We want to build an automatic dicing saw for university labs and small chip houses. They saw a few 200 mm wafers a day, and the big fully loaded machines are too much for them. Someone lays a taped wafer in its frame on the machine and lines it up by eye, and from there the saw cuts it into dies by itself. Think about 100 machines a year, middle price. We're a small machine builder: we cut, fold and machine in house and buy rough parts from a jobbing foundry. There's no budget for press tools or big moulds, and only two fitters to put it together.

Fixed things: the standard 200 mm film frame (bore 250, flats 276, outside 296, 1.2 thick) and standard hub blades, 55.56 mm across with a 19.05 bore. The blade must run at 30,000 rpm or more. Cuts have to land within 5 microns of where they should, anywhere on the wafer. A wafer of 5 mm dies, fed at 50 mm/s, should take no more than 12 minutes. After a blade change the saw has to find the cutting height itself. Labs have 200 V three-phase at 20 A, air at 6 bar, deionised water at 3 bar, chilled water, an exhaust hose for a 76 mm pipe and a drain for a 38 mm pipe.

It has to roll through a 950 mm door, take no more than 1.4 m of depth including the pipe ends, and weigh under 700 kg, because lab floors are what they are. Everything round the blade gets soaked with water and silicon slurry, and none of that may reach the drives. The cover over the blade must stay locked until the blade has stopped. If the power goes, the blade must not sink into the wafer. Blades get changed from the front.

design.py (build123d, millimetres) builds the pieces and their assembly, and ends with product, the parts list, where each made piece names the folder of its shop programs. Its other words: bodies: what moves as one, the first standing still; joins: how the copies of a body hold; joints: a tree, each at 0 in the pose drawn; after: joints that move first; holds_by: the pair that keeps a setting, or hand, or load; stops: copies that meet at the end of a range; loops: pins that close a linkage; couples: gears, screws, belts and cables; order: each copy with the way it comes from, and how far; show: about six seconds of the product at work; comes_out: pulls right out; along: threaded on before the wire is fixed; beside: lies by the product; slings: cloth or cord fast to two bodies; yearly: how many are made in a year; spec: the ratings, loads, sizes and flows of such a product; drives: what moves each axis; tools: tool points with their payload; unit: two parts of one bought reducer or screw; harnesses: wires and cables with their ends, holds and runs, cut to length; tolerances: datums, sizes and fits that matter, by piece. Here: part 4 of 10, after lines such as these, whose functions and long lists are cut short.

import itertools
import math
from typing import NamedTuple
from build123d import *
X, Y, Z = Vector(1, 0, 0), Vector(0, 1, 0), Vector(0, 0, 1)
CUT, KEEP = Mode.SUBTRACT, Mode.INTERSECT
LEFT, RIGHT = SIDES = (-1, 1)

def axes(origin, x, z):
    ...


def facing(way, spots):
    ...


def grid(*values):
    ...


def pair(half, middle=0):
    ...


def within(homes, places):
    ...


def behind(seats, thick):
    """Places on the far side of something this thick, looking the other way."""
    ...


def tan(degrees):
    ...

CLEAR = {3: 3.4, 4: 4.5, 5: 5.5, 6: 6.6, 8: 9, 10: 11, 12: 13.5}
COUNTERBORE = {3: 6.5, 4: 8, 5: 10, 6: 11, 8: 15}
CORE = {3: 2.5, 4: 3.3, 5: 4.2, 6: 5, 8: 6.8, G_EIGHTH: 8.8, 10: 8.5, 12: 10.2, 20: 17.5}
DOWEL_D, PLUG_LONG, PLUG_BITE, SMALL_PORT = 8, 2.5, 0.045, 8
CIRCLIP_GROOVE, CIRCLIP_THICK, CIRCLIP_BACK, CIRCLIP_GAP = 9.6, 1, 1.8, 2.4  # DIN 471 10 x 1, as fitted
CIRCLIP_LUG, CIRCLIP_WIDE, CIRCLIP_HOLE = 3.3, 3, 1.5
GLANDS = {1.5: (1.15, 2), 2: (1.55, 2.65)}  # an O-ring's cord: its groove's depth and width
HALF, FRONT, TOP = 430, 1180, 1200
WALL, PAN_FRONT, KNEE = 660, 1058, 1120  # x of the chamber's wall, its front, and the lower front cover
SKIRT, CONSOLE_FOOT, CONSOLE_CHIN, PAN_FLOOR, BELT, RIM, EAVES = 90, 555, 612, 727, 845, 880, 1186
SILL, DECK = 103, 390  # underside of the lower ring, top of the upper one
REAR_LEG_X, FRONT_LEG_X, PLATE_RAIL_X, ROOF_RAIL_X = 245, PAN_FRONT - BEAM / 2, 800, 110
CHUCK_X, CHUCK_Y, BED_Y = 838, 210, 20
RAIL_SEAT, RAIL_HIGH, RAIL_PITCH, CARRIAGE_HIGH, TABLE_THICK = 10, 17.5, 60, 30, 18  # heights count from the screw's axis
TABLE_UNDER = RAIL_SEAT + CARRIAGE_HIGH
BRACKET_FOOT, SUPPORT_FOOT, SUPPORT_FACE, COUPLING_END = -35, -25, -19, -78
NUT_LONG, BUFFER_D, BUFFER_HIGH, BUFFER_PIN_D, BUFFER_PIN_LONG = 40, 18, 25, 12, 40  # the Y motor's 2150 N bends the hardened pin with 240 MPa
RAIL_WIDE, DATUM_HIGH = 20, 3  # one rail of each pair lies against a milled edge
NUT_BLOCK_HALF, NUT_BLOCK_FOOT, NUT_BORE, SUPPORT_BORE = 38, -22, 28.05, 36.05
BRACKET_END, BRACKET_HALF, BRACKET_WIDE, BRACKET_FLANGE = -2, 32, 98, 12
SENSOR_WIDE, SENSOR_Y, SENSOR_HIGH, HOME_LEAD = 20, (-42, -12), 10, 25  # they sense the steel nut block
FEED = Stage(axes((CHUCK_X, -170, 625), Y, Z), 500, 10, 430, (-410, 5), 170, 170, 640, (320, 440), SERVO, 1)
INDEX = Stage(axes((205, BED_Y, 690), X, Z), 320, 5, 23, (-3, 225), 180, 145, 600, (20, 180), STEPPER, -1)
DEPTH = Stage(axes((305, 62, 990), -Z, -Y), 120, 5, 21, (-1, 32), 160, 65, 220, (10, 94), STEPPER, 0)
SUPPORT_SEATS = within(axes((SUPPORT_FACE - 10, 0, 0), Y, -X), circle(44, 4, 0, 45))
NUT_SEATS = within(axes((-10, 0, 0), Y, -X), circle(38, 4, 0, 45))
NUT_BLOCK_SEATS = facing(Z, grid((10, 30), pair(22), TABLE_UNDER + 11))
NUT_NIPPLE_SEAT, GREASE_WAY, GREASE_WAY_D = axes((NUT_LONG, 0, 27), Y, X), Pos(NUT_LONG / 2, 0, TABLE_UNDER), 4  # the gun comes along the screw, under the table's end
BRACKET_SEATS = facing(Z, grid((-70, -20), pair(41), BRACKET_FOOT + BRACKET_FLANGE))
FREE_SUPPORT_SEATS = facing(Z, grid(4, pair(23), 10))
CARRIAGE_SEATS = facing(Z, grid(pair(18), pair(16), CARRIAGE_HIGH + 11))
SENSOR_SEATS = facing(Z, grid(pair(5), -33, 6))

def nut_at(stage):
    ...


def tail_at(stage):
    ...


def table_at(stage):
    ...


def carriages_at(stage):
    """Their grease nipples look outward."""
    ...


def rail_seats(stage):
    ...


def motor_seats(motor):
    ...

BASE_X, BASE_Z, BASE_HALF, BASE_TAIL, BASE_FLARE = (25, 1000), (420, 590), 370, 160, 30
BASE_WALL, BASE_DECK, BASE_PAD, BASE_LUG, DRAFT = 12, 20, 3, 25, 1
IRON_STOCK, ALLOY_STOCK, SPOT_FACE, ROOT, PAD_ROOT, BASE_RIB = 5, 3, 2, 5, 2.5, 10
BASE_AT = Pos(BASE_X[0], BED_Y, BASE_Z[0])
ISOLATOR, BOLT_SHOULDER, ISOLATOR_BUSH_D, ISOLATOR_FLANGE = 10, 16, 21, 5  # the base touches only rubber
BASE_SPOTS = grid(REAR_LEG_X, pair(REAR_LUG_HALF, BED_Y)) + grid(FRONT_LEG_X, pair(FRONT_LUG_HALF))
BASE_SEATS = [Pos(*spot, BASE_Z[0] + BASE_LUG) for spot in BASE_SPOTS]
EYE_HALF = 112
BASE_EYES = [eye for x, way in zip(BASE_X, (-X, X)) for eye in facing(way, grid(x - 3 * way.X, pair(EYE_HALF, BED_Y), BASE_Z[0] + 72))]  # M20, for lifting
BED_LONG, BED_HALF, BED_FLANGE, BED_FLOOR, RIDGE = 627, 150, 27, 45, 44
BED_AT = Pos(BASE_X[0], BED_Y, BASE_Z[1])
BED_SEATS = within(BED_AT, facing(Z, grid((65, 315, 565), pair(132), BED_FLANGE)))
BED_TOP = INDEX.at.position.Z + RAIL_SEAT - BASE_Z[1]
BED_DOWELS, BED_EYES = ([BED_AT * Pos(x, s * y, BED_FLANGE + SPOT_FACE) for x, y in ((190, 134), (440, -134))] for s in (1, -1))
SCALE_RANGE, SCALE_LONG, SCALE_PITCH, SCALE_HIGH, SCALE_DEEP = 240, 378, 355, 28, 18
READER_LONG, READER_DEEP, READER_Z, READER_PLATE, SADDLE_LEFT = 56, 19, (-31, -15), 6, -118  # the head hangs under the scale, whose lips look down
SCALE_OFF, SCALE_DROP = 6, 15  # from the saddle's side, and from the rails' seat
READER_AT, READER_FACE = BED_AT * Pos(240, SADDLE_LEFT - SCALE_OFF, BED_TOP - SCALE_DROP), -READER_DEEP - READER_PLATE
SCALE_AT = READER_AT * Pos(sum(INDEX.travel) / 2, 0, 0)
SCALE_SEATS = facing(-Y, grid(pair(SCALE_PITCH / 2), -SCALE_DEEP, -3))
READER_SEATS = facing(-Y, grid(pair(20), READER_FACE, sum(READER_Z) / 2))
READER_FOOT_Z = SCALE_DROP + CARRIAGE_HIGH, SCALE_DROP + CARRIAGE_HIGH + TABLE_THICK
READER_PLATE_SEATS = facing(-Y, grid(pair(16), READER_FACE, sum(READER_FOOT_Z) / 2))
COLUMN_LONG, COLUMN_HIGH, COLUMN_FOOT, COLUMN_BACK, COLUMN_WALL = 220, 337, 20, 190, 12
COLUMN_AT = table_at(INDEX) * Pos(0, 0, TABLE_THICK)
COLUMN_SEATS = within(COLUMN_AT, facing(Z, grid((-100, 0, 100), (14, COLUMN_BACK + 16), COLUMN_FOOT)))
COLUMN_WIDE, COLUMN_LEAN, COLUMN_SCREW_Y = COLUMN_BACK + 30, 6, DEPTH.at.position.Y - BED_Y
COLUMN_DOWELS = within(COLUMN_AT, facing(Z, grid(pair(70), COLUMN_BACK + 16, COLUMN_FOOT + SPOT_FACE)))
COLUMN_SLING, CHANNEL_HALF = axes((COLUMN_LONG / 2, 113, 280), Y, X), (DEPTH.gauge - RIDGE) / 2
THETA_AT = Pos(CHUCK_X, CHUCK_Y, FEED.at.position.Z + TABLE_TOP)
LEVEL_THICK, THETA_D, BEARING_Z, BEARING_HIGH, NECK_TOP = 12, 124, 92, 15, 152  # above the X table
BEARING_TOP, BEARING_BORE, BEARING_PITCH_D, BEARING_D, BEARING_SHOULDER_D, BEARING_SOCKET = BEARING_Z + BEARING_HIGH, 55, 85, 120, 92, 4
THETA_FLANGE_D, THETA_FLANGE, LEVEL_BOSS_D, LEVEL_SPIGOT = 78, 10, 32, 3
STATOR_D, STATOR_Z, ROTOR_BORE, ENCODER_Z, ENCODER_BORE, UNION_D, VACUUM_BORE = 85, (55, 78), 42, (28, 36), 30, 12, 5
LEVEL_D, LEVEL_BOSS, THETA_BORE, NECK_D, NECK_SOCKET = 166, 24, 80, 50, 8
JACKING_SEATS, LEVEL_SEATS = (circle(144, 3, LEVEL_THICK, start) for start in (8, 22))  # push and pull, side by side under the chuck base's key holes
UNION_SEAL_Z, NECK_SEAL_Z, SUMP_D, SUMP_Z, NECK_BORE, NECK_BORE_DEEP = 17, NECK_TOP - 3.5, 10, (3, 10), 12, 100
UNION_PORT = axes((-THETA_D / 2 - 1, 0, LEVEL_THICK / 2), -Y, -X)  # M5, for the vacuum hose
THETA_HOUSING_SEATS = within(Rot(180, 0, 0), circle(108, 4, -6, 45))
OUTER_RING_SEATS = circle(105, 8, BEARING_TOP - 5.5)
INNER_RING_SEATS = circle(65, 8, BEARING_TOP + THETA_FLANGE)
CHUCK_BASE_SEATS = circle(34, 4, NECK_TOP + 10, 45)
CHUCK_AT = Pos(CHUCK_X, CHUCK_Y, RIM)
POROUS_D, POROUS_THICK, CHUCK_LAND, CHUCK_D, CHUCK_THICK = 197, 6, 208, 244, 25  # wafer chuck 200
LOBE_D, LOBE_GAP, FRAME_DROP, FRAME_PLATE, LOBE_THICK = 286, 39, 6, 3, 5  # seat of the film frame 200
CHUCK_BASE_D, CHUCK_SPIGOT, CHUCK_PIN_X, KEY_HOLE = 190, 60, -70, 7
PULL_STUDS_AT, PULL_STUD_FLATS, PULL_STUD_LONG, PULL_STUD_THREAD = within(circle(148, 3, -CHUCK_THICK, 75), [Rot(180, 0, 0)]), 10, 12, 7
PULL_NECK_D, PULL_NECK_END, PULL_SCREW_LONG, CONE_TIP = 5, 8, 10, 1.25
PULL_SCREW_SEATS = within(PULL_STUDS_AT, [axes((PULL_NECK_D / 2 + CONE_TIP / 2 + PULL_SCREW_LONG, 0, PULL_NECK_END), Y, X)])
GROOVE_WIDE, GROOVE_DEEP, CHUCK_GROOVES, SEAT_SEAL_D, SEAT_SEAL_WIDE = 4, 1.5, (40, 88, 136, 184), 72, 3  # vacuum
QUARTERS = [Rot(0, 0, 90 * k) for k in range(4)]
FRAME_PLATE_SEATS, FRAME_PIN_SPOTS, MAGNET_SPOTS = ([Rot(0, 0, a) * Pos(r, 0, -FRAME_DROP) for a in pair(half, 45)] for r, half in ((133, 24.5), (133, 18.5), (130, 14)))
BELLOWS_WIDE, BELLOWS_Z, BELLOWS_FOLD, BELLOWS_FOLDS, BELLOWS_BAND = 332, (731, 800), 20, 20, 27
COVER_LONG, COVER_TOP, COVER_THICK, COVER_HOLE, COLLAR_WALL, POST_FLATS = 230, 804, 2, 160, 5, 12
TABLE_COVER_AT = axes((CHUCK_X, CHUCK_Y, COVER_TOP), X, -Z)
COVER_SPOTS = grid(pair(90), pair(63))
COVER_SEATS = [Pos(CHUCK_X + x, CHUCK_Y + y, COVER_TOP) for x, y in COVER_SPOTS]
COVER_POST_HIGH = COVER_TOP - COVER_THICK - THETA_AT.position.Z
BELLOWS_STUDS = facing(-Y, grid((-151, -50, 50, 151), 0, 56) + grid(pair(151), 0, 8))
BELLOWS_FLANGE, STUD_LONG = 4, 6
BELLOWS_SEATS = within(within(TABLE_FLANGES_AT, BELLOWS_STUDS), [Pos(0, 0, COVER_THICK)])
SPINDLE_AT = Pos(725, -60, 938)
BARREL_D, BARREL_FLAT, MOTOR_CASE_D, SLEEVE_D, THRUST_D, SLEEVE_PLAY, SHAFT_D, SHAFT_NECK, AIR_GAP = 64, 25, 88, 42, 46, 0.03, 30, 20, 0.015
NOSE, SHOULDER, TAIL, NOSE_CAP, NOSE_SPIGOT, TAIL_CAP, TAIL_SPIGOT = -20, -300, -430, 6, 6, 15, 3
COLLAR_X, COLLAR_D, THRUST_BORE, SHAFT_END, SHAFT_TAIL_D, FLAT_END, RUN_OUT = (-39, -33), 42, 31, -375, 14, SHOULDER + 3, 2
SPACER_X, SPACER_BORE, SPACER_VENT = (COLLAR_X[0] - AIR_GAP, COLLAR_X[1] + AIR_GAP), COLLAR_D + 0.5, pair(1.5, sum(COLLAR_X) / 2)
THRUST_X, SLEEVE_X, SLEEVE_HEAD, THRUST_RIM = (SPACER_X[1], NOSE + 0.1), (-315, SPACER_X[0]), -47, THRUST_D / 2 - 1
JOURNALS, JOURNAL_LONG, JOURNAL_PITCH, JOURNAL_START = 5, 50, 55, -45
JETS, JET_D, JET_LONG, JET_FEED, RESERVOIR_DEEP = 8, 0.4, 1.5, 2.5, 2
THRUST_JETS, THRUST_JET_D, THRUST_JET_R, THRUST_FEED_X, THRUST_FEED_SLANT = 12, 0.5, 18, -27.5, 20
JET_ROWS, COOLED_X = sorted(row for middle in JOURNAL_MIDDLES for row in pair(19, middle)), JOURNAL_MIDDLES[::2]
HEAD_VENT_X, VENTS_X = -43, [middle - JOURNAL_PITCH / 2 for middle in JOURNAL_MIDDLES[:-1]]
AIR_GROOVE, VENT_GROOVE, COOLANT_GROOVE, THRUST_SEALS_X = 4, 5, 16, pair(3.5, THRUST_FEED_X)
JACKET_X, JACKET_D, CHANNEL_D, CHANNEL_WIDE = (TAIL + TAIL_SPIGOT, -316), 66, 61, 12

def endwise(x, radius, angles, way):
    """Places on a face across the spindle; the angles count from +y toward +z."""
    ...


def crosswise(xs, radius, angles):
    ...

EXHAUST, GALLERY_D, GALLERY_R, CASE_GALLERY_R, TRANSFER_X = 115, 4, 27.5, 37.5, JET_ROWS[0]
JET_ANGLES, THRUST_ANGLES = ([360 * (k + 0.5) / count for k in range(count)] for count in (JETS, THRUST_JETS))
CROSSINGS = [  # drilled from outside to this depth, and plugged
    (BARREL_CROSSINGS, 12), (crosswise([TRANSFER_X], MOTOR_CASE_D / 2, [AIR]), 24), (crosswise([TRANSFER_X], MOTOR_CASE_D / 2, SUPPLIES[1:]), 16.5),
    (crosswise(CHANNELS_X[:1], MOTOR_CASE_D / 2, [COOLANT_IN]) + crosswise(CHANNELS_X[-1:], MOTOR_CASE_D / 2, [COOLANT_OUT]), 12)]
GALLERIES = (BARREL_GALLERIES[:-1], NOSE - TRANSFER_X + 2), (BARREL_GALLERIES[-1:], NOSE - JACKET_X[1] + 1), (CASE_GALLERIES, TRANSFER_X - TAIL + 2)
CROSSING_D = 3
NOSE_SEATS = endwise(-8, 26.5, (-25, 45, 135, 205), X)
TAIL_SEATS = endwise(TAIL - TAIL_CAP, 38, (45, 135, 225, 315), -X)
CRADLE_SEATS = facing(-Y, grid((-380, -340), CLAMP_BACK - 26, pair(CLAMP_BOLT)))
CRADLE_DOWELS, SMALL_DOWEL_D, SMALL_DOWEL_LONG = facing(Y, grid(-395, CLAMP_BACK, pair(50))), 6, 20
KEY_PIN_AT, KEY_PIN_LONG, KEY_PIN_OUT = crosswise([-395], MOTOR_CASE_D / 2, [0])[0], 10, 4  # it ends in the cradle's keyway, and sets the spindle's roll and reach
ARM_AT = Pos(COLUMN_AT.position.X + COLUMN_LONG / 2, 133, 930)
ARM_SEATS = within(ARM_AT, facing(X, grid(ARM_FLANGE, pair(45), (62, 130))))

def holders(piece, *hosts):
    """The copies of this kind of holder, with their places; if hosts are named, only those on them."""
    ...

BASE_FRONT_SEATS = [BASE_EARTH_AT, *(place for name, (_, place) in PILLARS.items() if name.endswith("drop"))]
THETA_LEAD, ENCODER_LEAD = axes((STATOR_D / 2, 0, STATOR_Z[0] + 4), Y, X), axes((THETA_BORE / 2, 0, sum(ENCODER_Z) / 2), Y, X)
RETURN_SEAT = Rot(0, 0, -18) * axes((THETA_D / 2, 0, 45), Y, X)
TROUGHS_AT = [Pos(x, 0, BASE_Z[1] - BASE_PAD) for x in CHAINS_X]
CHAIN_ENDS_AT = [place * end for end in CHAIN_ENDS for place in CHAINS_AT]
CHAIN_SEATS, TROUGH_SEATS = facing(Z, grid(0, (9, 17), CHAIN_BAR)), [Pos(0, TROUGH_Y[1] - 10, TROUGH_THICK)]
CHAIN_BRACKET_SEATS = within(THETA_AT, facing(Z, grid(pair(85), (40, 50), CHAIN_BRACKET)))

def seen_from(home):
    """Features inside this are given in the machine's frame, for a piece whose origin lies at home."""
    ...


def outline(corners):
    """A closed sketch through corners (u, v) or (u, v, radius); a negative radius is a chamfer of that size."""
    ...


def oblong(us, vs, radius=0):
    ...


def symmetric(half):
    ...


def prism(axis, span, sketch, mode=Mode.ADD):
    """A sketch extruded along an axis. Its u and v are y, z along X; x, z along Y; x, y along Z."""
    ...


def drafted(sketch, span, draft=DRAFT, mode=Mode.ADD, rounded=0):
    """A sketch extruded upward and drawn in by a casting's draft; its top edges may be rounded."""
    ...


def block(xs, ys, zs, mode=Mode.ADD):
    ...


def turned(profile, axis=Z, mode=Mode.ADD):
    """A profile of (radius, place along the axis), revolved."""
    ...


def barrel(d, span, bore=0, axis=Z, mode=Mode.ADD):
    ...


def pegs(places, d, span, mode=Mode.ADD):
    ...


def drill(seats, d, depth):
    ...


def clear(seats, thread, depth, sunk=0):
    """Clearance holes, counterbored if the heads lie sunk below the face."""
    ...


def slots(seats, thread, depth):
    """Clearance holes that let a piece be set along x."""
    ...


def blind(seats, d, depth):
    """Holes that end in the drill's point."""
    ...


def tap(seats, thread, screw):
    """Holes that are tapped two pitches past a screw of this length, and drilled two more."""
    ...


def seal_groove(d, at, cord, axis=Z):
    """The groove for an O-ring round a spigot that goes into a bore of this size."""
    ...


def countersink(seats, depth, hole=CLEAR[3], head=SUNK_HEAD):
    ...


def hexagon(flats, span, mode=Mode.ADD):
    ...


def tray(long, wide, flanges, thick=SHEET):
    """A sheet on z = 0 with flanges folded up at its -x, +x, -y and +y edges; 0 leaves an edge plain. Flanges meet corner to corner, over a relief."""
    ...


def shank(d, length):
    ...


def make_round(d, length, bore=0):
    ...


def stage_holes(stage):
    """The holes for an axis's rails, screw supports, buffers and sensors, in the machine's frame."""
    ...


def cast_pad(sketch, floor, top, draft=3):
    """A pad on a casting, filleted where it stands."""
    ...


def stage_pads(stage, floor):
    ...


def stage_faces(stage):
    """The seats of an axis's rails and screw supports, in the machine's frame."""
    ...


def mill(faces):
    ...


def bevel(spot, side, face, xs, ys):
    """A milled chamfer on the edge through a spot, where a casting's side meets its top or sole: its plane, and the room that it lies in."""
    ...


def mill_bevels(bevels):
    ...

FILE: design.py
BASE_SPOT_FACES, BED_SPOT_FACES = [(BASE_EYES, 36), (BASE_SEATS, 30), (BASE_FRONT_SEATS, 26)], [(BED_SEATS, 22)]


def spot_faces(spots):
    for seats, d in spots:
        pegs(seats, d, (0, IRON_STOCK), CUT)


def base_plan(inset, radii=((), (), ())):
    rear, front, half = BASE_X[0] + inset, BASE_X[1] - inset, BASE_HALF - inset
    tail = BASE_TAIL - inset * tan(45 - BASE_FLARE / 2)
    left, right = ([(rear, BED_Y + s * tail, *radii[0]), (rear + (half - tail - s * BED_Y) / tan(BASE_FLARE), s * half, *radii[1]), (front, s * half, *radii[2])] for s in SIDES)
    return outline(left + right[::-1])


def base_cores():
    """The hollows between the ribs, which reach up into the ridges."""
    roof, ribs = BASE_Z[1] - BASE_PAD - BASE_DECK, pair(EYE_HALF, BED_Y)
    with BuildSketch(mode=Mode.PRIVATE) as cells:
        add(base_plan(BASE_WALL))
        for x in REAR_LEG_X, 480, *pair(FEED.gauge / 2 - 20, CHUCK_X):
            add(oblong(pair(BASE_RIB / 2, x), pair(BASE_HALF)), mode=CUT)
        for y in ribs:
            add(oblong(BASE_X, pair(BASE_RIB / 2, y)), mode=CUT)
            for x in BASE_X:
                add(oblong(pair(52, x), pair(25, y)), mode=CUT)
        fillet(cells.vertices(), 9)
    with BuildPart() as cores, seen_from(BASE_AT):
        for cell in cells.faces():
            drafted(cell, (BASE_Z[0] - IRON_STOCK, roof), rounded=ROOT)
        for x in pair(FEED.gauge / 2, CHUCK_X):
            for left, right in itertools.pairwise(sorted([*ribs, *pair(FEED.rail_long / 2)])):
                drafted(oblong(pair(7, x), (left + 15, right - 15), 6.5), (roof - 1, FEED.at.position.Z + RAIL_SEAT - BASE_DECK), rounded=4)
    return cores.part


def base_casting():
    low, deck, lug = BASE_Z[0] - IRON_STOCK, BASE_Z[1] - BASE_PAD, BASE_Z[0] + BASE_LUG + SPOT_FACE
    with BuildPart() as casting, seen_from(BASE_AT):
        drafted(base_plan(0, ((8,), (40,), (12,))), (low, deck), rounded=3)
        for x in pair(FEED.gauge / 2, CHUCK_X):
            drafted(oblong(pair(RIDGE / 2, x), pair(FEED.rail_long / 2 + 8), 10), (deck, FEED.at.position.Z + RAIL_SEAT + DATUM_HIGH + IRON_STOCK), 4)
        top = casting.faces().filter_by(Axis.Z).sort_by(SortBy.AREA)[-2]
        fillet([edge for wire in top.inner_wires() for edge in wire.edges()], ROOT)
        for x, y in BASE_SPOTS:
            xs, ys = ((BASE_X[1] - 30, x + 23), pair(30, y)) if x > BASE_X[1] else (pair(30, x), pair(52, y - math.copysign(27, y)))
            drafted(oblong(xs, ys, 15), (low, lug), 2)
        fillet(casting.edges().filter_by(lambda edge: -IRON_STOCK + 1 < edge.center().Z < BASE_LUG + SPOT_FACE + 1 and edge.is_interior), ROOT)
        cast_pad(oblong((BASE_X[0] + 10, BASE_X[0] + BED_LONG), pair(BED_HALF, BED_Y), 8), deck, BASE_Z[1] + IRON_STOCK)
        stage_pads(FEED, BRACKET_FOOT - BASE_PAD)
    return casting.part


BASE_FACES = [(-Z, (0, FRONT), pair(HALF), (DECK, BASE_Z[0])), (Z, (0, BASE_X[0] + BED_LONG + 25), pair(BED_HALF + 25, BED_Y), (BASE_Z[1], BASE_Z[1] + 70)), *stage_faces(FEED)]
BASE_BEVELS = [bevel((0, s * BASE_TAIL, 0), (-X).rotate(Axis.Z, s * (BASE_FLARE - 90)), -Z, (-20, REAR_LEG_X - BASE_X[0] - 35), pair(BASE_HALF)) for s in (LEFT, 0, RIGHT)]  # as far as the lugs

def make_base():
    casting, cores = base_casting(), base_cores()
    with BuildPart() as base:
        add(casting)
        add(cores, mode=CUT)
        mill_bevels(BASE_BEVELS)
        with seen_from(BASE_AT):
            mill(BASE_FACES)
            spot_faces(BASE_SPOT_FACES)
            tap(BASE_EYES, 20, 27)
            stage_holes(FEED)
            tap(BED_SEATS, 10, 45)
            drill(BED_DOWELS, DOWEL_D, 60)
            tap(holders("Tie pillar", "Base-1").values(), 5, 8)
            tap(within(CHAIN_ENDS_AT[:2], CHAIN_SEATS) + within(TROUGHS_AT, TROUGH_SEATS), 3, 10)
            tap(BASE_FRONT_SEATS, 5, BASE_WALL)
            drill(BASE_SEATS, ISOLATOR_BUSH_D, BASE_LUG)
    return base.part


def make_isolator():
    with BuildPart() as pad:
        block(pair(20), pair(28), (0, ISOLATOR))
        Hole(BOLT_SHOULDER / 2 + 0.5)
    return pad.part


def bed_casting():
    (inner, outer), top, flange = pair(RIDGE / 2, INDEX.gauge / 2), BED_TOP + DATUM_HIGH + IRON_STOCK, BED_FLANGE + SPOT_FACE
    with BuildPart() as casting:
        prism(X, (0, BED_LONG), symmetric([(BED_HALF, -IRON_STOCK), (BED_HALF - 1, flange, 3), (outer + 3, flange, ROOT), (outer, top), (inner, top), (inner - 3, BED_FLOOR, ROOT)]))
        drafted(oblong((0, BED_LONG), pair(2 * BED_HALF)), (-IRON_STOCK, top), mode=KEEP)
        with seen_from(BED_AT):
            stage_pads(INDEX, BASE_Z[1] + BED_FLOOR - INDEX.at.position.Z)
            for seat in within(SCALE_AT, SCALE_SEATS):  # pads for the scale
                cast_pad(oblong(pair(15, seat.position.X), (SCALE_AT.position.Y - 6, BED_Y - 100), 5), BASE_Z[1] + flange, BASE_Z[1] + BED_TOP - 2, 2)
    return casting.part


def bed_cores():
    with BuildPart() as cores:
        for xs in (25, 300), (325, BED_LONG - 25):
            drafted(oblong(xs, pair(88), 15), (-IRON_STOCK, BED_FLOOR - 16), 3, rounded=8)
    return cores.part


BED_FACES = [(-Z, (0, WALL + 20), pair(HALF), (BASE_Z[0], BASE_Z[1])), *stage_faces(INDEX),
             (-Y, pair(SCALE_LONG / 2 + 25, SCALE_AT.position.X), (-HALF, SCALE_AT.position.Y), pair(25, SCALE_AT.position.Z + 8))]
BED_BEVELS = [bevel(((z + IRON_STOCK) * tan(DRAFT), 0, z), -X, face, pair(20), pair(BED_HALF + 20)) for z, face in ((0, -Z), (BED_TOP, Z))]
LOCK_HOLES = facing(-X, grid(0, pair(INDEX.gauge / 2), 48))  # for the shipping lock
LOCK_SEATS = facing(-X, grid(0, pair(INDEX.gauge / 2 - 12) + pair(INDEX.gauge / 2 + 12), 80))


def make_y_bed():
    casting, cores = bed_casting(), bed_cores()
    with BuildPart() as bed:
        add(casting)
        add(cores, mode=CUT)
        mill_bevels(BED_BEVELS)
        blind(LOCK_HOLES, 16, 20)
        tap(LOCK_SEATS, 6, 12)
        with seen_from(BED_AT):
            mill(BED_FACES)
            stage_holes(INDEX)
            tap(within(SCALE_AT, SCALE_SEATS), 4, 25)
            clear(BED_SEATS, 10, BED_FLANGE)
            spot_faces(BED_SPOT_FACES)
            drill(BED_DOWELS, DOWEL_D, BED_FLANGE + SPOT_FACE)
            drill(BED_EYES, 12, BED_FLANGE + SPOT_FACE)
    return bed.part


def column_core():
    """The hollow, which reaches into the ridges under the rails."""
    side, web = COLUMN_LONG / 2 - COLUMN_LEAN - COLUMN_WALL, COLUMN_SCREW_Y - BRACKET_FOOT + COLUMN_WALL + 2
    horn, tip = CHANNEL_HALF + COLUMN_WALL, COLUMN_SCREW_Y - RAIL_SEAT + 20
    return symmetric([(horn, web, 10), (horn, tip, 10), (side, tip, 10), (side, COLUMN_BACK - COLUMN_LEAN - COLUMN_WALL, 10)])


def column_casting():
    face, foot = COLUMN_SCREW_Y - RAIL_SEAT - DATUM_HIGH - ALLOY_STOCK, COLUMN_FOOT + SPOT_FACE
    with BuildPart() as casting:
        prism(X, pair(COLUMN_LONG), outline([(0, -IRON_STOCK), (COLUMN_WIDE, -IRON_STOCK), (COLUMN_WIDE - 1, foot, 3), (COLUMN_BACK, foot, ROOT), (COLUMN_BACK - COLUMN_LEAN, COLUMN_HIGH, 3),
                                             (face, COLUMN_HIGH), (face - COLUMN_LEAN, foot + 2, ROOT), (1, foot + 2, 3)]))
        drafted(oblong((-COLUMN_LONG / 2, COLUMN_LONG / 2 + COLUMN_LEAN + ALLOY_STOCK), pair(2 * COLUMN_WIDE)), (-IRON_STOCK, COLUMN_HIGH), mode=KEEP)
        channel = loft([Pos(0, 0, z) * oblong(pair(CHANNEL_HALF - stock), (-20, floor), 8) for z, stock, floor in ((foot + 2, 10, 58), (COLUMN_HIGH, 3, 74))], mode=Mode.PRIVATE)
        add(channel.solid().fillet(ROOT, channel.edges().group_by(Axis.Z)[0]), mode=CUT)
    return casting.part


COLUMN_LEDGE = COLUMN_BACK + ROOT + 2  # the rear screws' heads lie behind it
ARM_PAD = oblong((-60, COLUMN_WIDE + 60), (ARM_AT.position.Z - COLUMN_AT.position.Z, COLUMN_HIGH + 100))  # the arm stands on the edge that it leaves
COLUMN_STEPS = [(oblong(xs, (start, COLUMN_HIGH + 60), corner), COLUMN_SCREW_Y - floor) for xs, start, corner, floor in (  # milled from the front: outline and floor
    (pair(COLUMN_LONG), COLUMN_FOOT, 0, RAIL_SEAT + DATUM_HIGH), ((-(DEPTH.gauge + RAIL_WIDE) / 2, COLUMN_LONG), COLUMN_FOOT, 11, RAIL_SEAT),
    (pair(CHANNEL_HALF), COLUMN_FOOT, 11, SUPPORT_FOOT), (pair(CHANNEL_HALF), tail_at(DEPTH).position.Z - COLUMN_AT.position.Z + 7, 11, BRACKET_FOOT))]


def make_column():
    casting = column_casting()
    with BuildPart() as column:
        add(casting)
        prism(Z, (-IRON_STOCK, COLUMN_HIGH), column_core(), CUT)
        block((-COLUMN_LONG / 2, COLUMN_LONG / 2 + DATUM_HIGH), (0, COLUMN_WIDE), (0, COLUMN_HIGH), KEEP)
        prism(X, (COLUMN_LONG / 2, COLUMN_LONG), ARM_PAD, CUT)
        block(pair(COLUMN_LONG), (COLUMN_LEDGE, COLUMN_WIDE), (COLUMN_FOOT, COLUMN_HIGH), CUT)
        for step, floor in COLUMN_STEPS:
            prism(Y, (0, floor), step, CUT)
        drill([COLUMN_SLING], 25, COLUMN_LONG)  # for a lifting bar
        with seen_from(COLUMN_AT):
            stage_holes(DEPTH)
            clear(COLUMN_SEATS, 8, COLUMN_FOOT)
            drill(COLUMN_DOWELS, DOWEL_D, COLUMN_FOOT + SPOT_FACE)
            tap(ARM_SEATS, 8, 32)
            tap(holders("Tie pillar", "Column-1").values(), 5, 8)
    return column.part


# ---------------------------------------------------------------- Linear axes

def rail_section(play):
    wide, waist = RAIL_WIDE / 2 + play, 7.3 + play
    return symmetric([(wide, -play), (wide, 8), (waist, 10), (waist, 12), (wide, 14), (wide, RAIL_HIGH - 1 + play), (wide - 1, RAIL_HIGH + play)])


def make_rail(stage):
    with BuildPart() as rail:
        prism(X, pair(stage.rail_long / 2), rail_section(0))
        drill(rail_seats(stage), 6, RAIL_HIGH)
        pegs(rail_seats(stage), 9.5, (0, RAIL_HIGH), CUT)
    return rail.part


def grease_nipple(seat):
    with Locations(seat):
        hexagon(7, (0, 2.5))
        turned([(0, -1), (2, -1), (2, 4), (3.2, 5.5), (2, 8), (0, 8)])


def make_carriage():
    with BuildPart() as carriage:
        block(pair(25.25), pair(22), (4.6, CARRIAGE_HIGH))
        block(pair(38.75), pair(21.3), (4.6, CARRIAGE_HIGH - 1.3))  # end caps and wipers
        prism(X, pair(40), rail_section(0.15), CUT)
        drill(CARRIAGE_SEATS, 5, 17)
        grease_nipple(axes((38.75, 0, 23), Y, X))
    return carriage.part


def make_ball_screw(stage):
    end = stage.thread
    groove = (5, end + 8), (CIRCLIP_GROOVE / 2, end + 8), (CIRCLIP_GROOVE / 2, end + 9.1), (5, end + 9.1)
    with BuildPart() as screw:
        turned([(0, -51), (5, -51), (5, -36), (6, -36), (6, 0), (8, 0), (8, end), (5, end), *groove, (5, end + 11), (0, end + 11)], X)
    return screw.part


def make_ball_nut():
    with BuildPart() as nut:
        turned([(8.2, -10), (24, -10), (24, 0), (14, 0), (14, NUT_LONG), (8.2, NUT_LONG)], X)
        block((-10, NUT_LONG), pair(25), pair(20), KEEP)
        clear(NUT_SEATS, 5, 10)
        drill([GREASE_WAY], 3, TABLE_UNDER)
    return nut.part


def make_nut_block():
    with BuildPart() as nut_block:
        block((0, NUT_LONG), pair(NUT_BLOCK_HALF), (NUT_BLOCK_FOOT, TABLE_UNDER))
        barrel(NUT_BORE, (0, NUT_LONG), axis=X, mode=CUT)
        tap(NUT_SEATS + NUT_BLOCK_SEATS, 5, 20)
        drill([GREASE_WAY], GREASE_WAY_D, TABLE_UNDER)  # the table shuts it
        blind([NUT_NIPPLE_SEAT], CORE[6], NUT_LONG / 2 + 3)
        drill([NUT_NIPPLE_SEAT], 6, SMALL_PORT)
    return nut_block.part


def make_nut_nipple():
    with BuildPart() as nipple:
        barrel(6, (-5, 0))
        grease_nipple(Pos())
    return nipple.part


def make_fixed_support():
    with BuildPart() as support:
        turned([(10.05, SUPPORT_FACE - 10), (27, SUPPORT_FACE - 10), (27, SUPPORT_FACE), (18, SUPPORT_FACE), (18, -2), (10.05, -2)], X)
        block((-30, 0), pair(22), pair(22), KEEP)
        clear(SUPPORT_SEATS, 4, 10)
    return support.part


def make_fixed_support_rings():
    with BuildPart() as rings:
        barrel(20, (-31, 0), 12, X)
    return rings.part


def make_free_support():
    with BuildPart() as support:
        prism(X, (-6, 14), symmetric([(30, SUPPORT_FOOT), (30, 10), (17.5, 10), (17.5, 18)]))
        barrel(26, (-6, 14), axis=X, mode=CUT)
        clear(FREE_SUPPORT_SEATS, 6, 35)
    return support.part


def make_free_support_bearing():
    with BuildPart() as bearing:
        barrel(25.94, (0, 8), 10, X)
    return bearing.part


def make_circlip_ring():
    inner = CIRCLIP_GROOVE / 2  # it sits on the groove's floor
    across = CIRCLIP_GAP / 2 + CIRCLIP_WIDE / 2  # from the middle to a plier hole
    with BuildPart() as ring:
        with BuildSketch() as flat:
            with Locations((0, 0.2 * CIRCLIP_BACK)):
                Circle(inner + 0.8 * CIRCLIP_BACK)  # off centre: the ring thins towards its lugs
            with Locations((-across, -0.6 * inner), (across, -0.6 * inner)):
                Rectangle(CIRCLIP_WIDE, inner + CIRCLIP_LUG, align=(Align.CENTER, Align.MAX))
            Circle(inner + CIRCLIP_LUG, mode=Mode.INTERSECT)
            Circle(inner, mode=Mode.SUBTRACT)
            Rectangle(CIRCLIP_GAP, inner + 2 * CIRCLIP_LUG, align=(Align.CENTER, Align.MAX), mode=Mode.SUBTRACT)
            fillet(flat.vertices(), 0.15 * CIRCLIP_BACK)
            down = math.sqrt((inner + CIRCLIP_LUG - CIRCLIP_HOLE) ** 2 - across**2)
            with Locations((-across, -down), (across, -down)):
                Circle(CIRCLIP_HOLE / 2, mode=Mode.SUBTRACT)  # for the pliers
        extrude(amount=CIRCLIP_THICK)
    return ring.part


def make_coupling(motor):
    waves = [corner for x in (14, 17.5, 21, 24.5) for corner in ((12, x), (15.5, x), (15.5, x + 1.5), (12, x + 1.5))]
    with BuildPart() as coupling:
        turned([(motor.shaft / 2, 0), (16, 0), (16, 13), (12, 13), *waves, (12, 27), (16, 27), (16, 40), (5, 40), (5, 27), (11, 27), (11, 13), (motor.shaft / 2, 13)], X)
        for xs in (0, 10), (30, 40):  # slits of the clamp hubs
            block(xs, pair(0.5), (0, 16), CUT)
    return coupling.part


COUPLING_WINDOW = oblong((COUPLING_END - 1, SUPPORT_FACE), pair(27.5), 5.5)


def make_motor_bracket(motor):
    flange = BRACKET_FOOT + BRACKET_FLANGE
    with BuildPart() as bracket:
        prism(X, (motor.face, BRACKET_END), symmetric([(BRACKET_WIDE / 2, BRACKET_FOOT), (BRACKET_WIDE / 2, flange), (BRACKET_HALF, flange), (BRACKET_HALF, BRACKET_HALF)]))
        prism(Z, (BRACKET_FOOT, BRACKET_HALF), COUPLING_WINDOW, CUT)
        barrel(SUPPORT_BORE, (SUPPORT_FACE, 0), axis=X, mode=CUT)
        barrel(motor.pilot + 0.05, (motor.face, COUPLING_END + 1), axis=X, mode=CUT)
        drill(SUPPORT_SEATS, 4, 30)
        tap(within(Pos(motor.face, 0, 0), motor_seats(motor)), 5, motor.flange + 9.5)
        clear(BRACKET_SEATS, 6, BRACKET_FLANGE)
    return bracket.part


def make_motor_case(motor, long, brake=0):
    half = motor.side / 2
    with BuildPart() as case:
        prism(X, (-long, 0), oblong(pair(half), pair(half), 4))
        for seat in motor_seats(motor):  # room for the screw heads
            with Locations(seat.position + Vector(0, seat.position.Y, seat.position.Z).normalized() * 7):
                prism(X, (-long, 0), oblong(pair(9.75), pair(9.75), 4.8), CUT)
        barrel(motor.pilot, (0, 1.6), axis=X)
        if brake:
            barrel(52, (-long - brake, -long), axis=X)
        barrel(motor.shaft + 0.1, (-30, 2), axis=X, mode=CUT)
        drill(motor_seats(motor), 5.2, motor.flange)
    return case.part


def make_motor_shaft(motor):
    with BuildPart() as shaft:
        barrel(motor.shaft, (-30, motor.reach), axis=X)
    return shaft.part


def make_axis_sensor():
    with BuildPart() as sensor:
        prism(Z, (0, SENSOR_HIGH), oblong(pair(SENSOR_WIDE / 2), SENSOR_Y, 1.5))
        with Locations(*SENSOR_SEATS):
            block(pair(SENSOR_WIDE), pair(COUNTERBORE[3] / 2), (0, SENSOR_HIGH), CUT)
        slots(SENSOR_SEATS, 3, SENSOR_HIGH)
    return sensor.part


def make_scale_housing():
    with BuildPart() as housing:
        block(pair(SCALE_LONG / 2), (-SCALE_DEEP, 0), pair(SCALE_HIGH / 2))
        chamfer(housing.edges().filter_by(Axis.X).group_by(Axis.Y)[0], 2)
        block(pair((SCALE_RANGE + READER_LONG) / 2), pair(1.5, -SCALE_DEEP / 2), (-SCALE_HIGH, -SCALE_HIGH / 4), CUT)  # between the sealing lips
        clear(SCALE_SEATS, 4, SCALE_DEEP)
    return housing.part


def make_scale_head():
    with BuildPart() as head:
        block(pair(READER_LONG / 2), (-READER_DEEP, 0), READER_Z)
        block(pair(11), pair(1.2, -SCALE_DEEP / 2), (READER_Z[1], -SCALE_HIGH / 4 - 1))
        drill(READER_SEATS, 4, -READER_FACE)
    return head.part


SCALE_BRACKET = outline([(READER_FACE, READER_Z[0]), (-READER_DEEP, READER_Z[0]), (-READER_DEEP, READER_FOOT_Z[0]), *grid(SCALE_OFF, READER_FOOT_Z), (READER_FACE, READER_FOOT_Z[1])])


def make_scale_bracket():
    with BuildPart() as bracket:
        prism(X, pair(READER_LONG / 2), SCALE_BRACKET)
        clear(READER_SEATS + READER_PLATE_SEATS, 4, SCALE_OFF - READER_FACE)
    return bracket.part


X_TABLE, Y_SADDLE, Z_SLIDE = (oblong(xs, ys, 6) for xs, ys in ((pair(100), pair(112)), (pair(COLUMN_LONG / 2), (SADDLE_LEFT, COLUMN_WIDE)), (pair(80), pair(115))))


def table_holes(stage):
    clear(within(carriages_at(stage), CARRIAGE_SEATS) + within(nut_at(stage), NUT_BLOCK_SEATS), 5, TABLE_THICK, sunk=TABLE_THICK)


def make_x_table():
    with BuildPart() as table:
        prism(Z, (0, TABLE_THICK), X_TABLE)
        with seen_from(table_at(FEED)):
            table_holes(FEED)
            tap(CHAIN_BRACKET_SEATS, 4, 12)
            drill(within(THETA_AT, LEVEL_SEATS + [Pos(*spot) for spot in COVER_SPOTS]), 6, LEVEL_THICK + TABLE_THICK)
    return table.part


def make_y_saddle():
    with BuildPart() as saddle:
        prism(Z, (0, TABLE_THICK), Y_SADDLE)
        with seen_from(table_at(INDEX)):
            table_holes(INDEX)
            drill(COLUMN_SEATS, 8, COLUMN_FOOT + TABLE_THICK)
            drill(COLUMN_DOWELS, DOWEL_D, COLUMN_FOOT + SPOT_FACE + TABLE_THICK)
            tap(within(READER_AT, READER_PLATE_SEATS), 4, 40)
    return saddle.part


def make_z_slide():
    with BuildPart() as slide:
        prism(Z, (0, TABLE_THICK), Z_SLIDE)
        with seen_from(table_at(DEPTH)):
            table_holes(DEPTH)
            drill(within(SPINDLE_AT, CRADLE_SEATS), 8, 45)
            pegs(within(SPINDLE_AT, CRADLE_DOWELS), SMALL_DOWEL_D, (0, TABLE_THICK), CUT)
    return slide.part


# ---------------------------------------------------------------- Theta unit and chuck

def levelling_plan():
    with BuildSketch(mode=Mode.PRIVATE) as plan:
        Circle(LEVEL_D / 2)
        add(oblong((-LEVEL_D, UNION_PORT.position.X), pair(LEVEL_D / 2)), mode=CUT)
    return plan.face()


def make_levelling_plate():
    bore, spigot, plan = UNION_D / 2 + 0.05, THETA_BORE / 2 - 0.02, levelling_plan()
    boss, step = LEVEL_BOSS_D / 2, LEVEL_THICK + LEVEL_SPIGOT
    with BuildPart() as plate:
        prism(Z, (0, LEVEL_THICK), plan)
        turned([(0, LEVEL_THICK), (spigot, LEVEL_THICK), (spigot, step, -0.5), (boss, step), (boss, LEVEL_BOSS, -0.5), (0, LEVEL_BOSS)])
        turned([(0, SUMP_Z[0]), (SUMP_D / 2, SUMP_Z[0]), (SUMP_D / 2, SUMP_Z[1]), (bore, SUMP_Z[1]), (bore, LEVEL_BOSS - 2), (bore + 0.7, LEVEL_BOSS), (0, LEVEL_BOSS)], mode=CUT)
        drill([UNION_PORT], CORE[5], -UNION_PORT.position.X)
        drill([UNION_PORT], 5, SMALL_PORT)
        clear(LEVEL_SEATS, 6, LEVEL_THICK)
        drill(JACKING_SEATS, 6, LEVEL_THICK)
        clear(THETA_HOUSING_SEATS, 5, 6, sunk=6)
    return plate.part


def make_theta_housing():
    outside, seat, ring, bore = THETA_D / 2, STATOR_D / 2 + 0.025, BEARING_D / 2 + 0.02, THETA_BORE / 2
    top, shoulder = BEARING_Z + BEARING_SOCKET, BEARING_SHOULDER_D / 2
    with BuildPart() as housing:
        turned([(outside, LEVEL_THICK, -0.5), (outside, top, -0.5), (ring, top, -0.5), (ring, BEARING_Z), (shoulder, BEARING_Z), (shoulder, BEARING_Z - 4),
                (seat, BEARING_Z - 6), (seat, STATOR_Z[0]), (bore - 2, STATOR_Z[0]), (bore - 2, ENCODER_Z[1]), (bore, ENCODER_Z[1]), (bore, LEVEL_THICK, -1)])
        tap(THETA_HOUSING_SEATS, 5, 16)
        tap(OUTER_RING_SEATS, 5, 20)
        pegs([THETA_LEAD], 12, (-8, 25), CUT)  # cable ways
        pegs([ENCODER_LEAD], 7, (-8, 25), CUT)
        drill([RETURN_SEAT], 10, 26)  # M10 x 1
    return housing.part


def make_theta_bearing_outer():
    with BuildPart() as ring:
        barrel(BEARING_D, (BEARING_Z, BEARING_TOP), BEARING_PITCH_D + 0.1)
        drill(OUTER_RING_SEATS, CLEAR[5], BEARING_HIGH)
        pegs(OUTER_RING_SEATS, 9.5, (0, 6), CUT)
    return ring.part


def make_theta_bearing_inner():
    with BuildPart() as ring:
        barrel(BEARING_PITCH_D, (BEARING_Z, BEARING_TOP), BEARING_BORE)
        drill(INNER_RING_SEATS, 5, THETA_FLANGE + BEARING_HIGH)
    return ring.part


def make_theta_shaft():
    union, encoder, rotor, neck = UNION_D / 2, ENCODER_BORE / 2 - 0.02, ROTOR_BORE / 2 - 0.02, NECK_D / 2 - 0.015
    seat, flange, top = BEARING_BORE / 2 - 0.01, THETA_FLANGE_D / 2, BEARING_TOP + THETA_FLANGE
    with BuildPart() as shaft:
        turned([(0, SUMP_Z[1] + 1), (union, SUMP_Z[1] + 1, -0.5), (union, ENCODER_Z[0] - 2), (encoder, ENCODER_Z[0] - 2, -0.5), (encoder, ENCODER_Z[1]), (rotor, ENCODER_Z[1], -0.5),
                (rotor, STATOR_Z[1]), (seat, STATOR_Z[1], -1), (seat, BEARING_TOP), (flange, BEARING_TOP, -0.5), (flange, top, -0.5),
                (neck, top), (neck, NECK_TOP, -0.5), (0, NECK_TOP)])
        seal_groove(UNION_D, UNION_SEAL_Z, 1.5)
        seal_groove(NECK_D, NECK_SEAL_Z, 1.5)
        blind([Pos(0, 0, NECK_TOP)], NECK_BORE, NECK_BORE_DEEP)
        Hole(VACUUM_BORE / 2)
        clear(INNER_RING_SEATS, 5, THETA_FLANGE)
        tap(CHUCK_BASE_SEATS, 5, 20)
    return shaft.part


def make_o_ring(bore, cord):
    with BuildPart() as ring:
        Torus((bore + cord) / 2, cord / 2)
    return ring.part


def vacuum_grooves(top, rings, spokes):
    span = (top - GROOVE_DEEP, top)
    for d in rings:
        barrel(d + GROOVE_WIDE, span, d - GROOVE_WIDE, mode=CUT)
    with Locations(*spokes):
        block(pair(max(rings) / 2), pair(GROOVE_WIDE / 2), span, CUT)


def make_chuck_base():
    """Its top is levelled against an indicator with a long key through its holes; the chuck, which is lapped parallel, then goes on."""
    r, top, skirt = CHUCK_BASE_D / 2, RIM - CHUCK_THICK - THETA_AT.position.Z, COVER_TOP + 4 - THETA_AT.position.Z
    under, bore = NECK_TOP - NECK_SOCKET, NECK_BORE / 2
    with BuildPart() as base:
        turned([(bore, NECK_TOP), (NECK_D / 2, NECK_TOP), (NECK_D / 2, under + 2), (NECK_D / 2 + 0.7, under), (r - 5, under), (r - 5, skirt, -0.5), (r, skirt, -0.5),
                (r, NECK_TOP + 4, 2), (r - 8, NECK_TOP + 4), (r - 8, top, -0.5), (CHUCK_SPIGOT / 2, top, -0.5), (CHUCK_SPIGOT / 2, top - 4), (bore, top - 4)])
        barrel(SEAT_SEAL_D + SEAT_SEAL_WIDE, (top - GLANDS[2][0], top), SEAT_SEAL_D - SEAT_SEAL_WIDE, mode=CUT)
        pegs(JACKING_SEATS + LEVEL_SEATS, KEY_HOLE, (0, top), CUT)
        with seen_from(CHUCK_AT.inverse() * THETA_AT):
            blind(behind(PULL_STUDS_AT, 0), PULL_STUD_FLATS + 2, PULL_STUD_LONG + 1)
            drill(PULL_SCREW_SEATS, 5, PULL_SCREW_LONG)
        clear(CHUCK_BASE_SEATS, 5, 10, sunk=10)
        blind([Pos(CHUCK_PIN_X, 0, top)], 5, 10)
    return base.part


def lobe_gap():
    """What is cut from the chuck's flange between two of its lobes."""
    half = (CHUCK_D / 2, LOBE_GAP, 3.5), (LOBE_D / 2 - 9, LOBE_GAP), (LOBE_D / 2 + 7, LOBE_GAP + 16)
    return outline([*((x, -y, *rest) for x, y, *rest in half), *reversed(half)])


def make_chuck_body():
    seat, spigot, gap = -FRAME_DROP - FRAME_PLATE, CHUCK_SPIGOT / 2 - 0.03, lobe_gap()
    under, bore = seat - LOBE_THICK, NECK_BORE / 2
    with BuildPart() as body:
        turned([(bore, -POROUS_THICK), (POROUS_D / 2 + 0.05, -POROUS_THICK), (POROUS_D / 2 + 0.05, 0), (CHUCK_LAND / 2, 0), (CHUCK_D / 2 - 3, seat),
                (LOBE_D / 2, seat), (LOBE_D / 2, under, -0.3), (CHUCK_D / 2 - 1, under), (CHUCK_BASE_D / 2, -CHUCK_THICK), (spigot, -CHUCK_THICK),
                (spigot, -CHUCK_THICK - 3, -0.5), (bore, -CHUCK_THICK - 3)])
        with Locations(*QUARTERS):
            prism(Z, (under, seat), gap, CUT)
        vacuum_grooves(-POROUS_THICK, CHUCK_GROOVES, QUARTERS[:2])
        drill(within(QUARTERS, FRAME_PLATE_SEATS), 3, FRAME_PLATE + LOBE_THICK)
        blind(facing(-Z, [(CHUCK_PIN_X, 0, -CHUCK_THICK)]), 5.2, 6)
        tap(PULL_STUDS_AT, 6, PULL_STUD_THREAD)
    return body.part


def make_pull_stud():
    """A set screw's cone bears on its head, and draws the chuck down on its base."""
    neck, head = PULL_NECK_D / 2, PULL_STUD_FLATS / 2 - 0.2
    with BuildPart() as stud:
        turned([*shank(6, PULL_STUD_THREAD), (3, -2), (2.3, -2), (2.3, 0), (6, 0), (6, 3), (neck, 3), (neck, PULL_NECK_END), (head, PULL_NECK_END + head - neck),
                (head, PULL_STUD_LONG), (0, PULL_STUD_LONG)])
        hexagon(PULL_STUD_FLATS, (-PULL_STUD_THREAD, PULL_STUD_LONG), KEEP)
    return stud.part


def make_porous_plate():
    """The vacuum reaches the tape through its pores. It is bonded on the lands between the grooves, and then lapped together with the chuck's rim."""
    with BuildPart() as plate:
        turned([(0, 0), (POROUS_D / 2, 0, -0.5), (POROUS_D / 2, POROUS_THICK), (0, POROUS_THICK)])
    return plate.part


def make_frame_plate():
    span = (-FRAME_DROP - FRAME_PLATE, -FRAME_DROP)
    with BuildPart() as plate:
        barrel(LOBE_D, span, CHUCK_D - 4)
        block((LOBE_GAP, LOBE_D), (LOBE_GAP, LOBE_D), span, KEEP)
        fillet(plate.edges().filter_by(Axis.Z), 2)
        with Locations(*QUARTERS[:2]):
            prism(Z, span, lobe_gap(), CUT)
        countersink(FRAME_PLATE_SEATS, FRAME_PLATE + 1)
        drill(FRAME_PIN_SPOTS, 3, FRAME_PLATE)
        drill(MAGNET_SPOTS, 8.1, FRAME_PLATE)
    return plate.part


def make_table_cover():  # its corners and their reliefs are welded tight
    with BuildPart() as cover:
        tray(BELLOWS_WIDE + 8, COVER_LONG, [COVER_TOP - BELLOWS_Z[0]] * 4, COVER_THICK)
        Hole(COVER_HOLE / 2)
        with seen_from(TABLE_COVER_AT):
            block(pair(BELLOWS_WIDE / 2 - BELLOWS_BAND, CHUCK_X), pair(HALF), (PAN_FLOOR, BELLOWS_Z[1] - BELLOWS_BAND), CUT)
            clear(COVER_SEATS, 5, COVER_THICK)
            clear(BELLOWS_SEATS, 4, COVER_THICK)
    return cover.part


def make_cover_collar():
    return make_round(COVER_HOLE + 2 * COLLAR_WALL, 18, COVER_HOLE)

def make_cover_post():
    with BuildPart() as post:
        turned([*shank(6, 10), (3, -2), (2.3, -2), (2.3, 0), (7, 0), (7, COVER_POST_HIGH), (0, COVER_POST_HIGH)])
        hexagon(POST_FLATS, (-10, COVER_POST_HIGH), KEEP)
        tap([Pos(0, 0, COVER_POST_HIGH)], 5, 10)
    return post.part


def arch(inset, band):
    half, high = BELLOWS_WIDE / 2 - inset, BELLOWS_Z[1] - BELLOWS_Z[0] - inset
    return symmetric([(half - band, high - band), (half - band, 0), (half, 0), (half, high)])


def make_bellows(long):
    step = (long - 2 * BELLOWS_FLANGE) / (2 * BELLOWS_FOLDS)
    with BuildPart() as bellows:
        loft([Plane.XZ.offset(-BELLOWS_FLANGE - k * step) * arch(BELLOWS_FOLD * (1 - k % 2), 2.5) for k in range(2 * BELLOWS_FOLDS + 1)], ruled=True)
    return bellows.part


def make_bellows_flange():
    with BuildPart() as flange:
        prism(Y, (0, BELLOWS_FLANGE), arch(0, BELLOWS_BAND))
        drill(BELLOWS_STUDS, 4, BELLOWS_FLANGE)
    return flange.part


# ---------------------------------------------------------------- Spindle

def barrel_flat():
    """The barrel's underside is cut back to pass over the wafer."""
    block((FLAT_END, 0), pair(BARREL_D), (-BARREL_D, -BARREL_FLAT), CUT)


def make_spindle_housing():
    seat, mouth, jacket = SLEEVE_D / 2, THRUST_D / 2, JACKET_D / 2
    with BuildPart() as housing:
        turned([(mouth, NOSE - 1.5), (mouth + 0.5, NOSE), (BARREL_D / 2, NOSE, -0.5), (BARREL_D / 2, SHOULDER, 2), (MOTOR_CASE_D / 2, SHOULDER, -1), (MOTOR_CASE_D / 2, TAIL, -0.5),
                (jacket + 0.6, TAIL), (jacket, TAIL + 2), (jacket, JACKET_X[1]), (seat, JACKET_X[1], -1), (seat, SLEEVE_HEAD, -0.5), (mouth, SLEEVE_HEAD)], X)
        barrel_flat()
        for places, depth in GALLERIES:
            blind(places, GALLERY_D, depth)
        for places, depth in CROSSINGS:
            blind(places, CROSSING_D, depth)
        blind([KEY_PIN_AT], SMALL_DOWEL_D, KEY_PIN_LONG - KEY_PIN_OUT + 1)
        tap(NOSE_SEATS, 3, 20)
        tap(TAIL_SEATS, 4, 25)
    return housing.part


def sleeve_groove(span, d=SLEEVE_D):
    barrel(d + 1, span, d - 2 * RESERVOIR_DEEP, X, CUT)


SLEEVE_ROOT, THRUST_ROOT, HEAD_FEED = SLEEVE_D / 2 - RESERVOIR_DEEP, THRUST_D / 2 - RESERVOIR_DEEP, COLLAR_X[0] - SLEEVE_HEAD - JET_LONG
FEED_FACE_R = 21.4  # up to here the head's back is a cone, square to the thrust face's slanted feeds
FEED_FACE_ROOT = SLEEVE_ROOT, SLEEVE_HEAD - (FEED_FACE_R - SLEEVE_ROOT) * tan(THRUST_FEED_SLANT)
SLEEVE_HOLES = [  # seats, size and depth: the journals' feeds and jets, their vents, and the same for the thrust face
    (crosswise(JET_ROWS, SLEEVE_ROOT, JET_ANGLES), JET_FEED, SLEEVE_ROOT - SHAFT_D / 2 - JET_LONG), (crosswise(JET_ROWS, SHAFT_D / 2 + JET_LONG, JET_ANGLES), JET_D, JET_LONG + 0.5),
    (crosswise(VENTS_X, SLEEVE_ROOT, JET_ANGLES), VENT_GROOVE - 0.5, 5),
    (within(endwise(SLEEVE_HEAD, THRUST_JET_R + HEAD_FEED * tan(THRUST_FEED_SLANT), THRUST_ANGLES, -X), [Rot(0, THRUST_FEED_SLANT, 0) * Pos(0, 0, 0.5)]), 1.5, HEAD_FEED + 0.5),
    (endwise(SLEEVE_X[1], THRUST_JET_R, THRUST_ANGLES, X), THRUST_JET_D, JET_LONG + 1), (crosswise([HEAD_VENT_X], THRUST_ROOT, range(0, 360, 90)), JET_FEED, 6.5)]
THRUST_HOLES = [(crosswise([THRUST_FEED_X], THRUST_ROOT, THRUST_ANGLES), JET_FEED, THRUST_ROOT - THRUST_JET_R + THRUST_JET_D),
                (endwise(THRUST_X[0], THRUST_JET_R, THRUST_ANGLES, -X), THRUST_JET_D, 4.6)]


def make_journal_bearing():
    """One bronze sleeve holds all five journals, with vents between them, and the rear thrust face.
    It is honed right through, and bonded into the housing with play, so that its bore stays round and straight."""
    bore, outside, head, (rear, face) = SHAFT_D / 2 + AIR_GAP, (SLEEVE_D - SLEEVE_PLAY) / 2, (THRUST_D - SLEEVE_PLAY) / 2, SLEEVE_X
    with BuildPart() as sleeve:
        turned([(bore, rear, -0.3), (outside, rear, -0.5), (outside, SLEEVE_HEAD), (head, SLEEVE_HEAD, -0.3), (head, face), (THRUST_BORE / 2, face),
                (THRUST_BORE / 2, JOURNAL_START + 0.5), (bore, JOURNAL_START)], X)
        for xs, wide in (JET_ROWS, AIR_GROOVE), (VENTS_X, VENT_GROOVE), (COOLED_X, COOLANT_GROOVE):
            for x in xs:
                sleeve_groove(pair(wide / 2, x))
        sleeve_groove((JET_ROWS[-1], SLEEVE_HEAD))
        turned([FEED_FACE_ROOT, (FEED_FACE_R, SLEEVE_HEAD), (SLEEVE_ROOT, SLEEVE_HEAD)], X)
        sleeve_groove(pair(CROSSING_D / 2, HEAD_VENT_X), THRUST_D)
        for holes in SLEEVE_HOLES:
            blind(*holes)
    return sleeve.part


def make_thrust_bearing():
    """It slides into the housing's nose, where the cap holds it on the spacer, and comes out with the shaft."""
    with BuildPart() as bearing:
        barrel(THRUST_D - SLEEVE_PLAY, THRUST_X, THRUST_BORE, X)
        sleeve_groove(pair(CROSSING_D / 2, THRUST_FEED_X), THRUST_D)
        for x in THRUST_SEALS_X:
            seal_groove(THRUST_D, x, 1.5, X)
        for holes in THRUST_HOLES:
            blind(*holes)
    return bearing.part


def make_thrust_spacer():
    """It is two air gaps longer than the shaft's collar, and lets the spent air out."""
    with BuildPart() as spacer:
        barrel(THRUST_D - 0.04, SPACER_X, SPACER_BORE, X)
        barrel(THRUST_D + 1, SPACER_VENT, THRUST_D - 1.2, X, CUT)
        drill(crosswise([sum(COLLAR_X) / 2], THRUST_D / 2, JET_ANGLES), JET_FEED, 4)
    return spacer.part


def run_out(radius, shoulder, way):
    """An undercut DIN 509 E 0.6 x 0.3 for the wheel, on the seat that lies this way from a shoulder."""
    return [(radius, shoulder + way * RUN_OUT), (radius - 0.3, shoulder + way * 0.9), (radius - 0.3, shoulder, 0.6)][::-way]
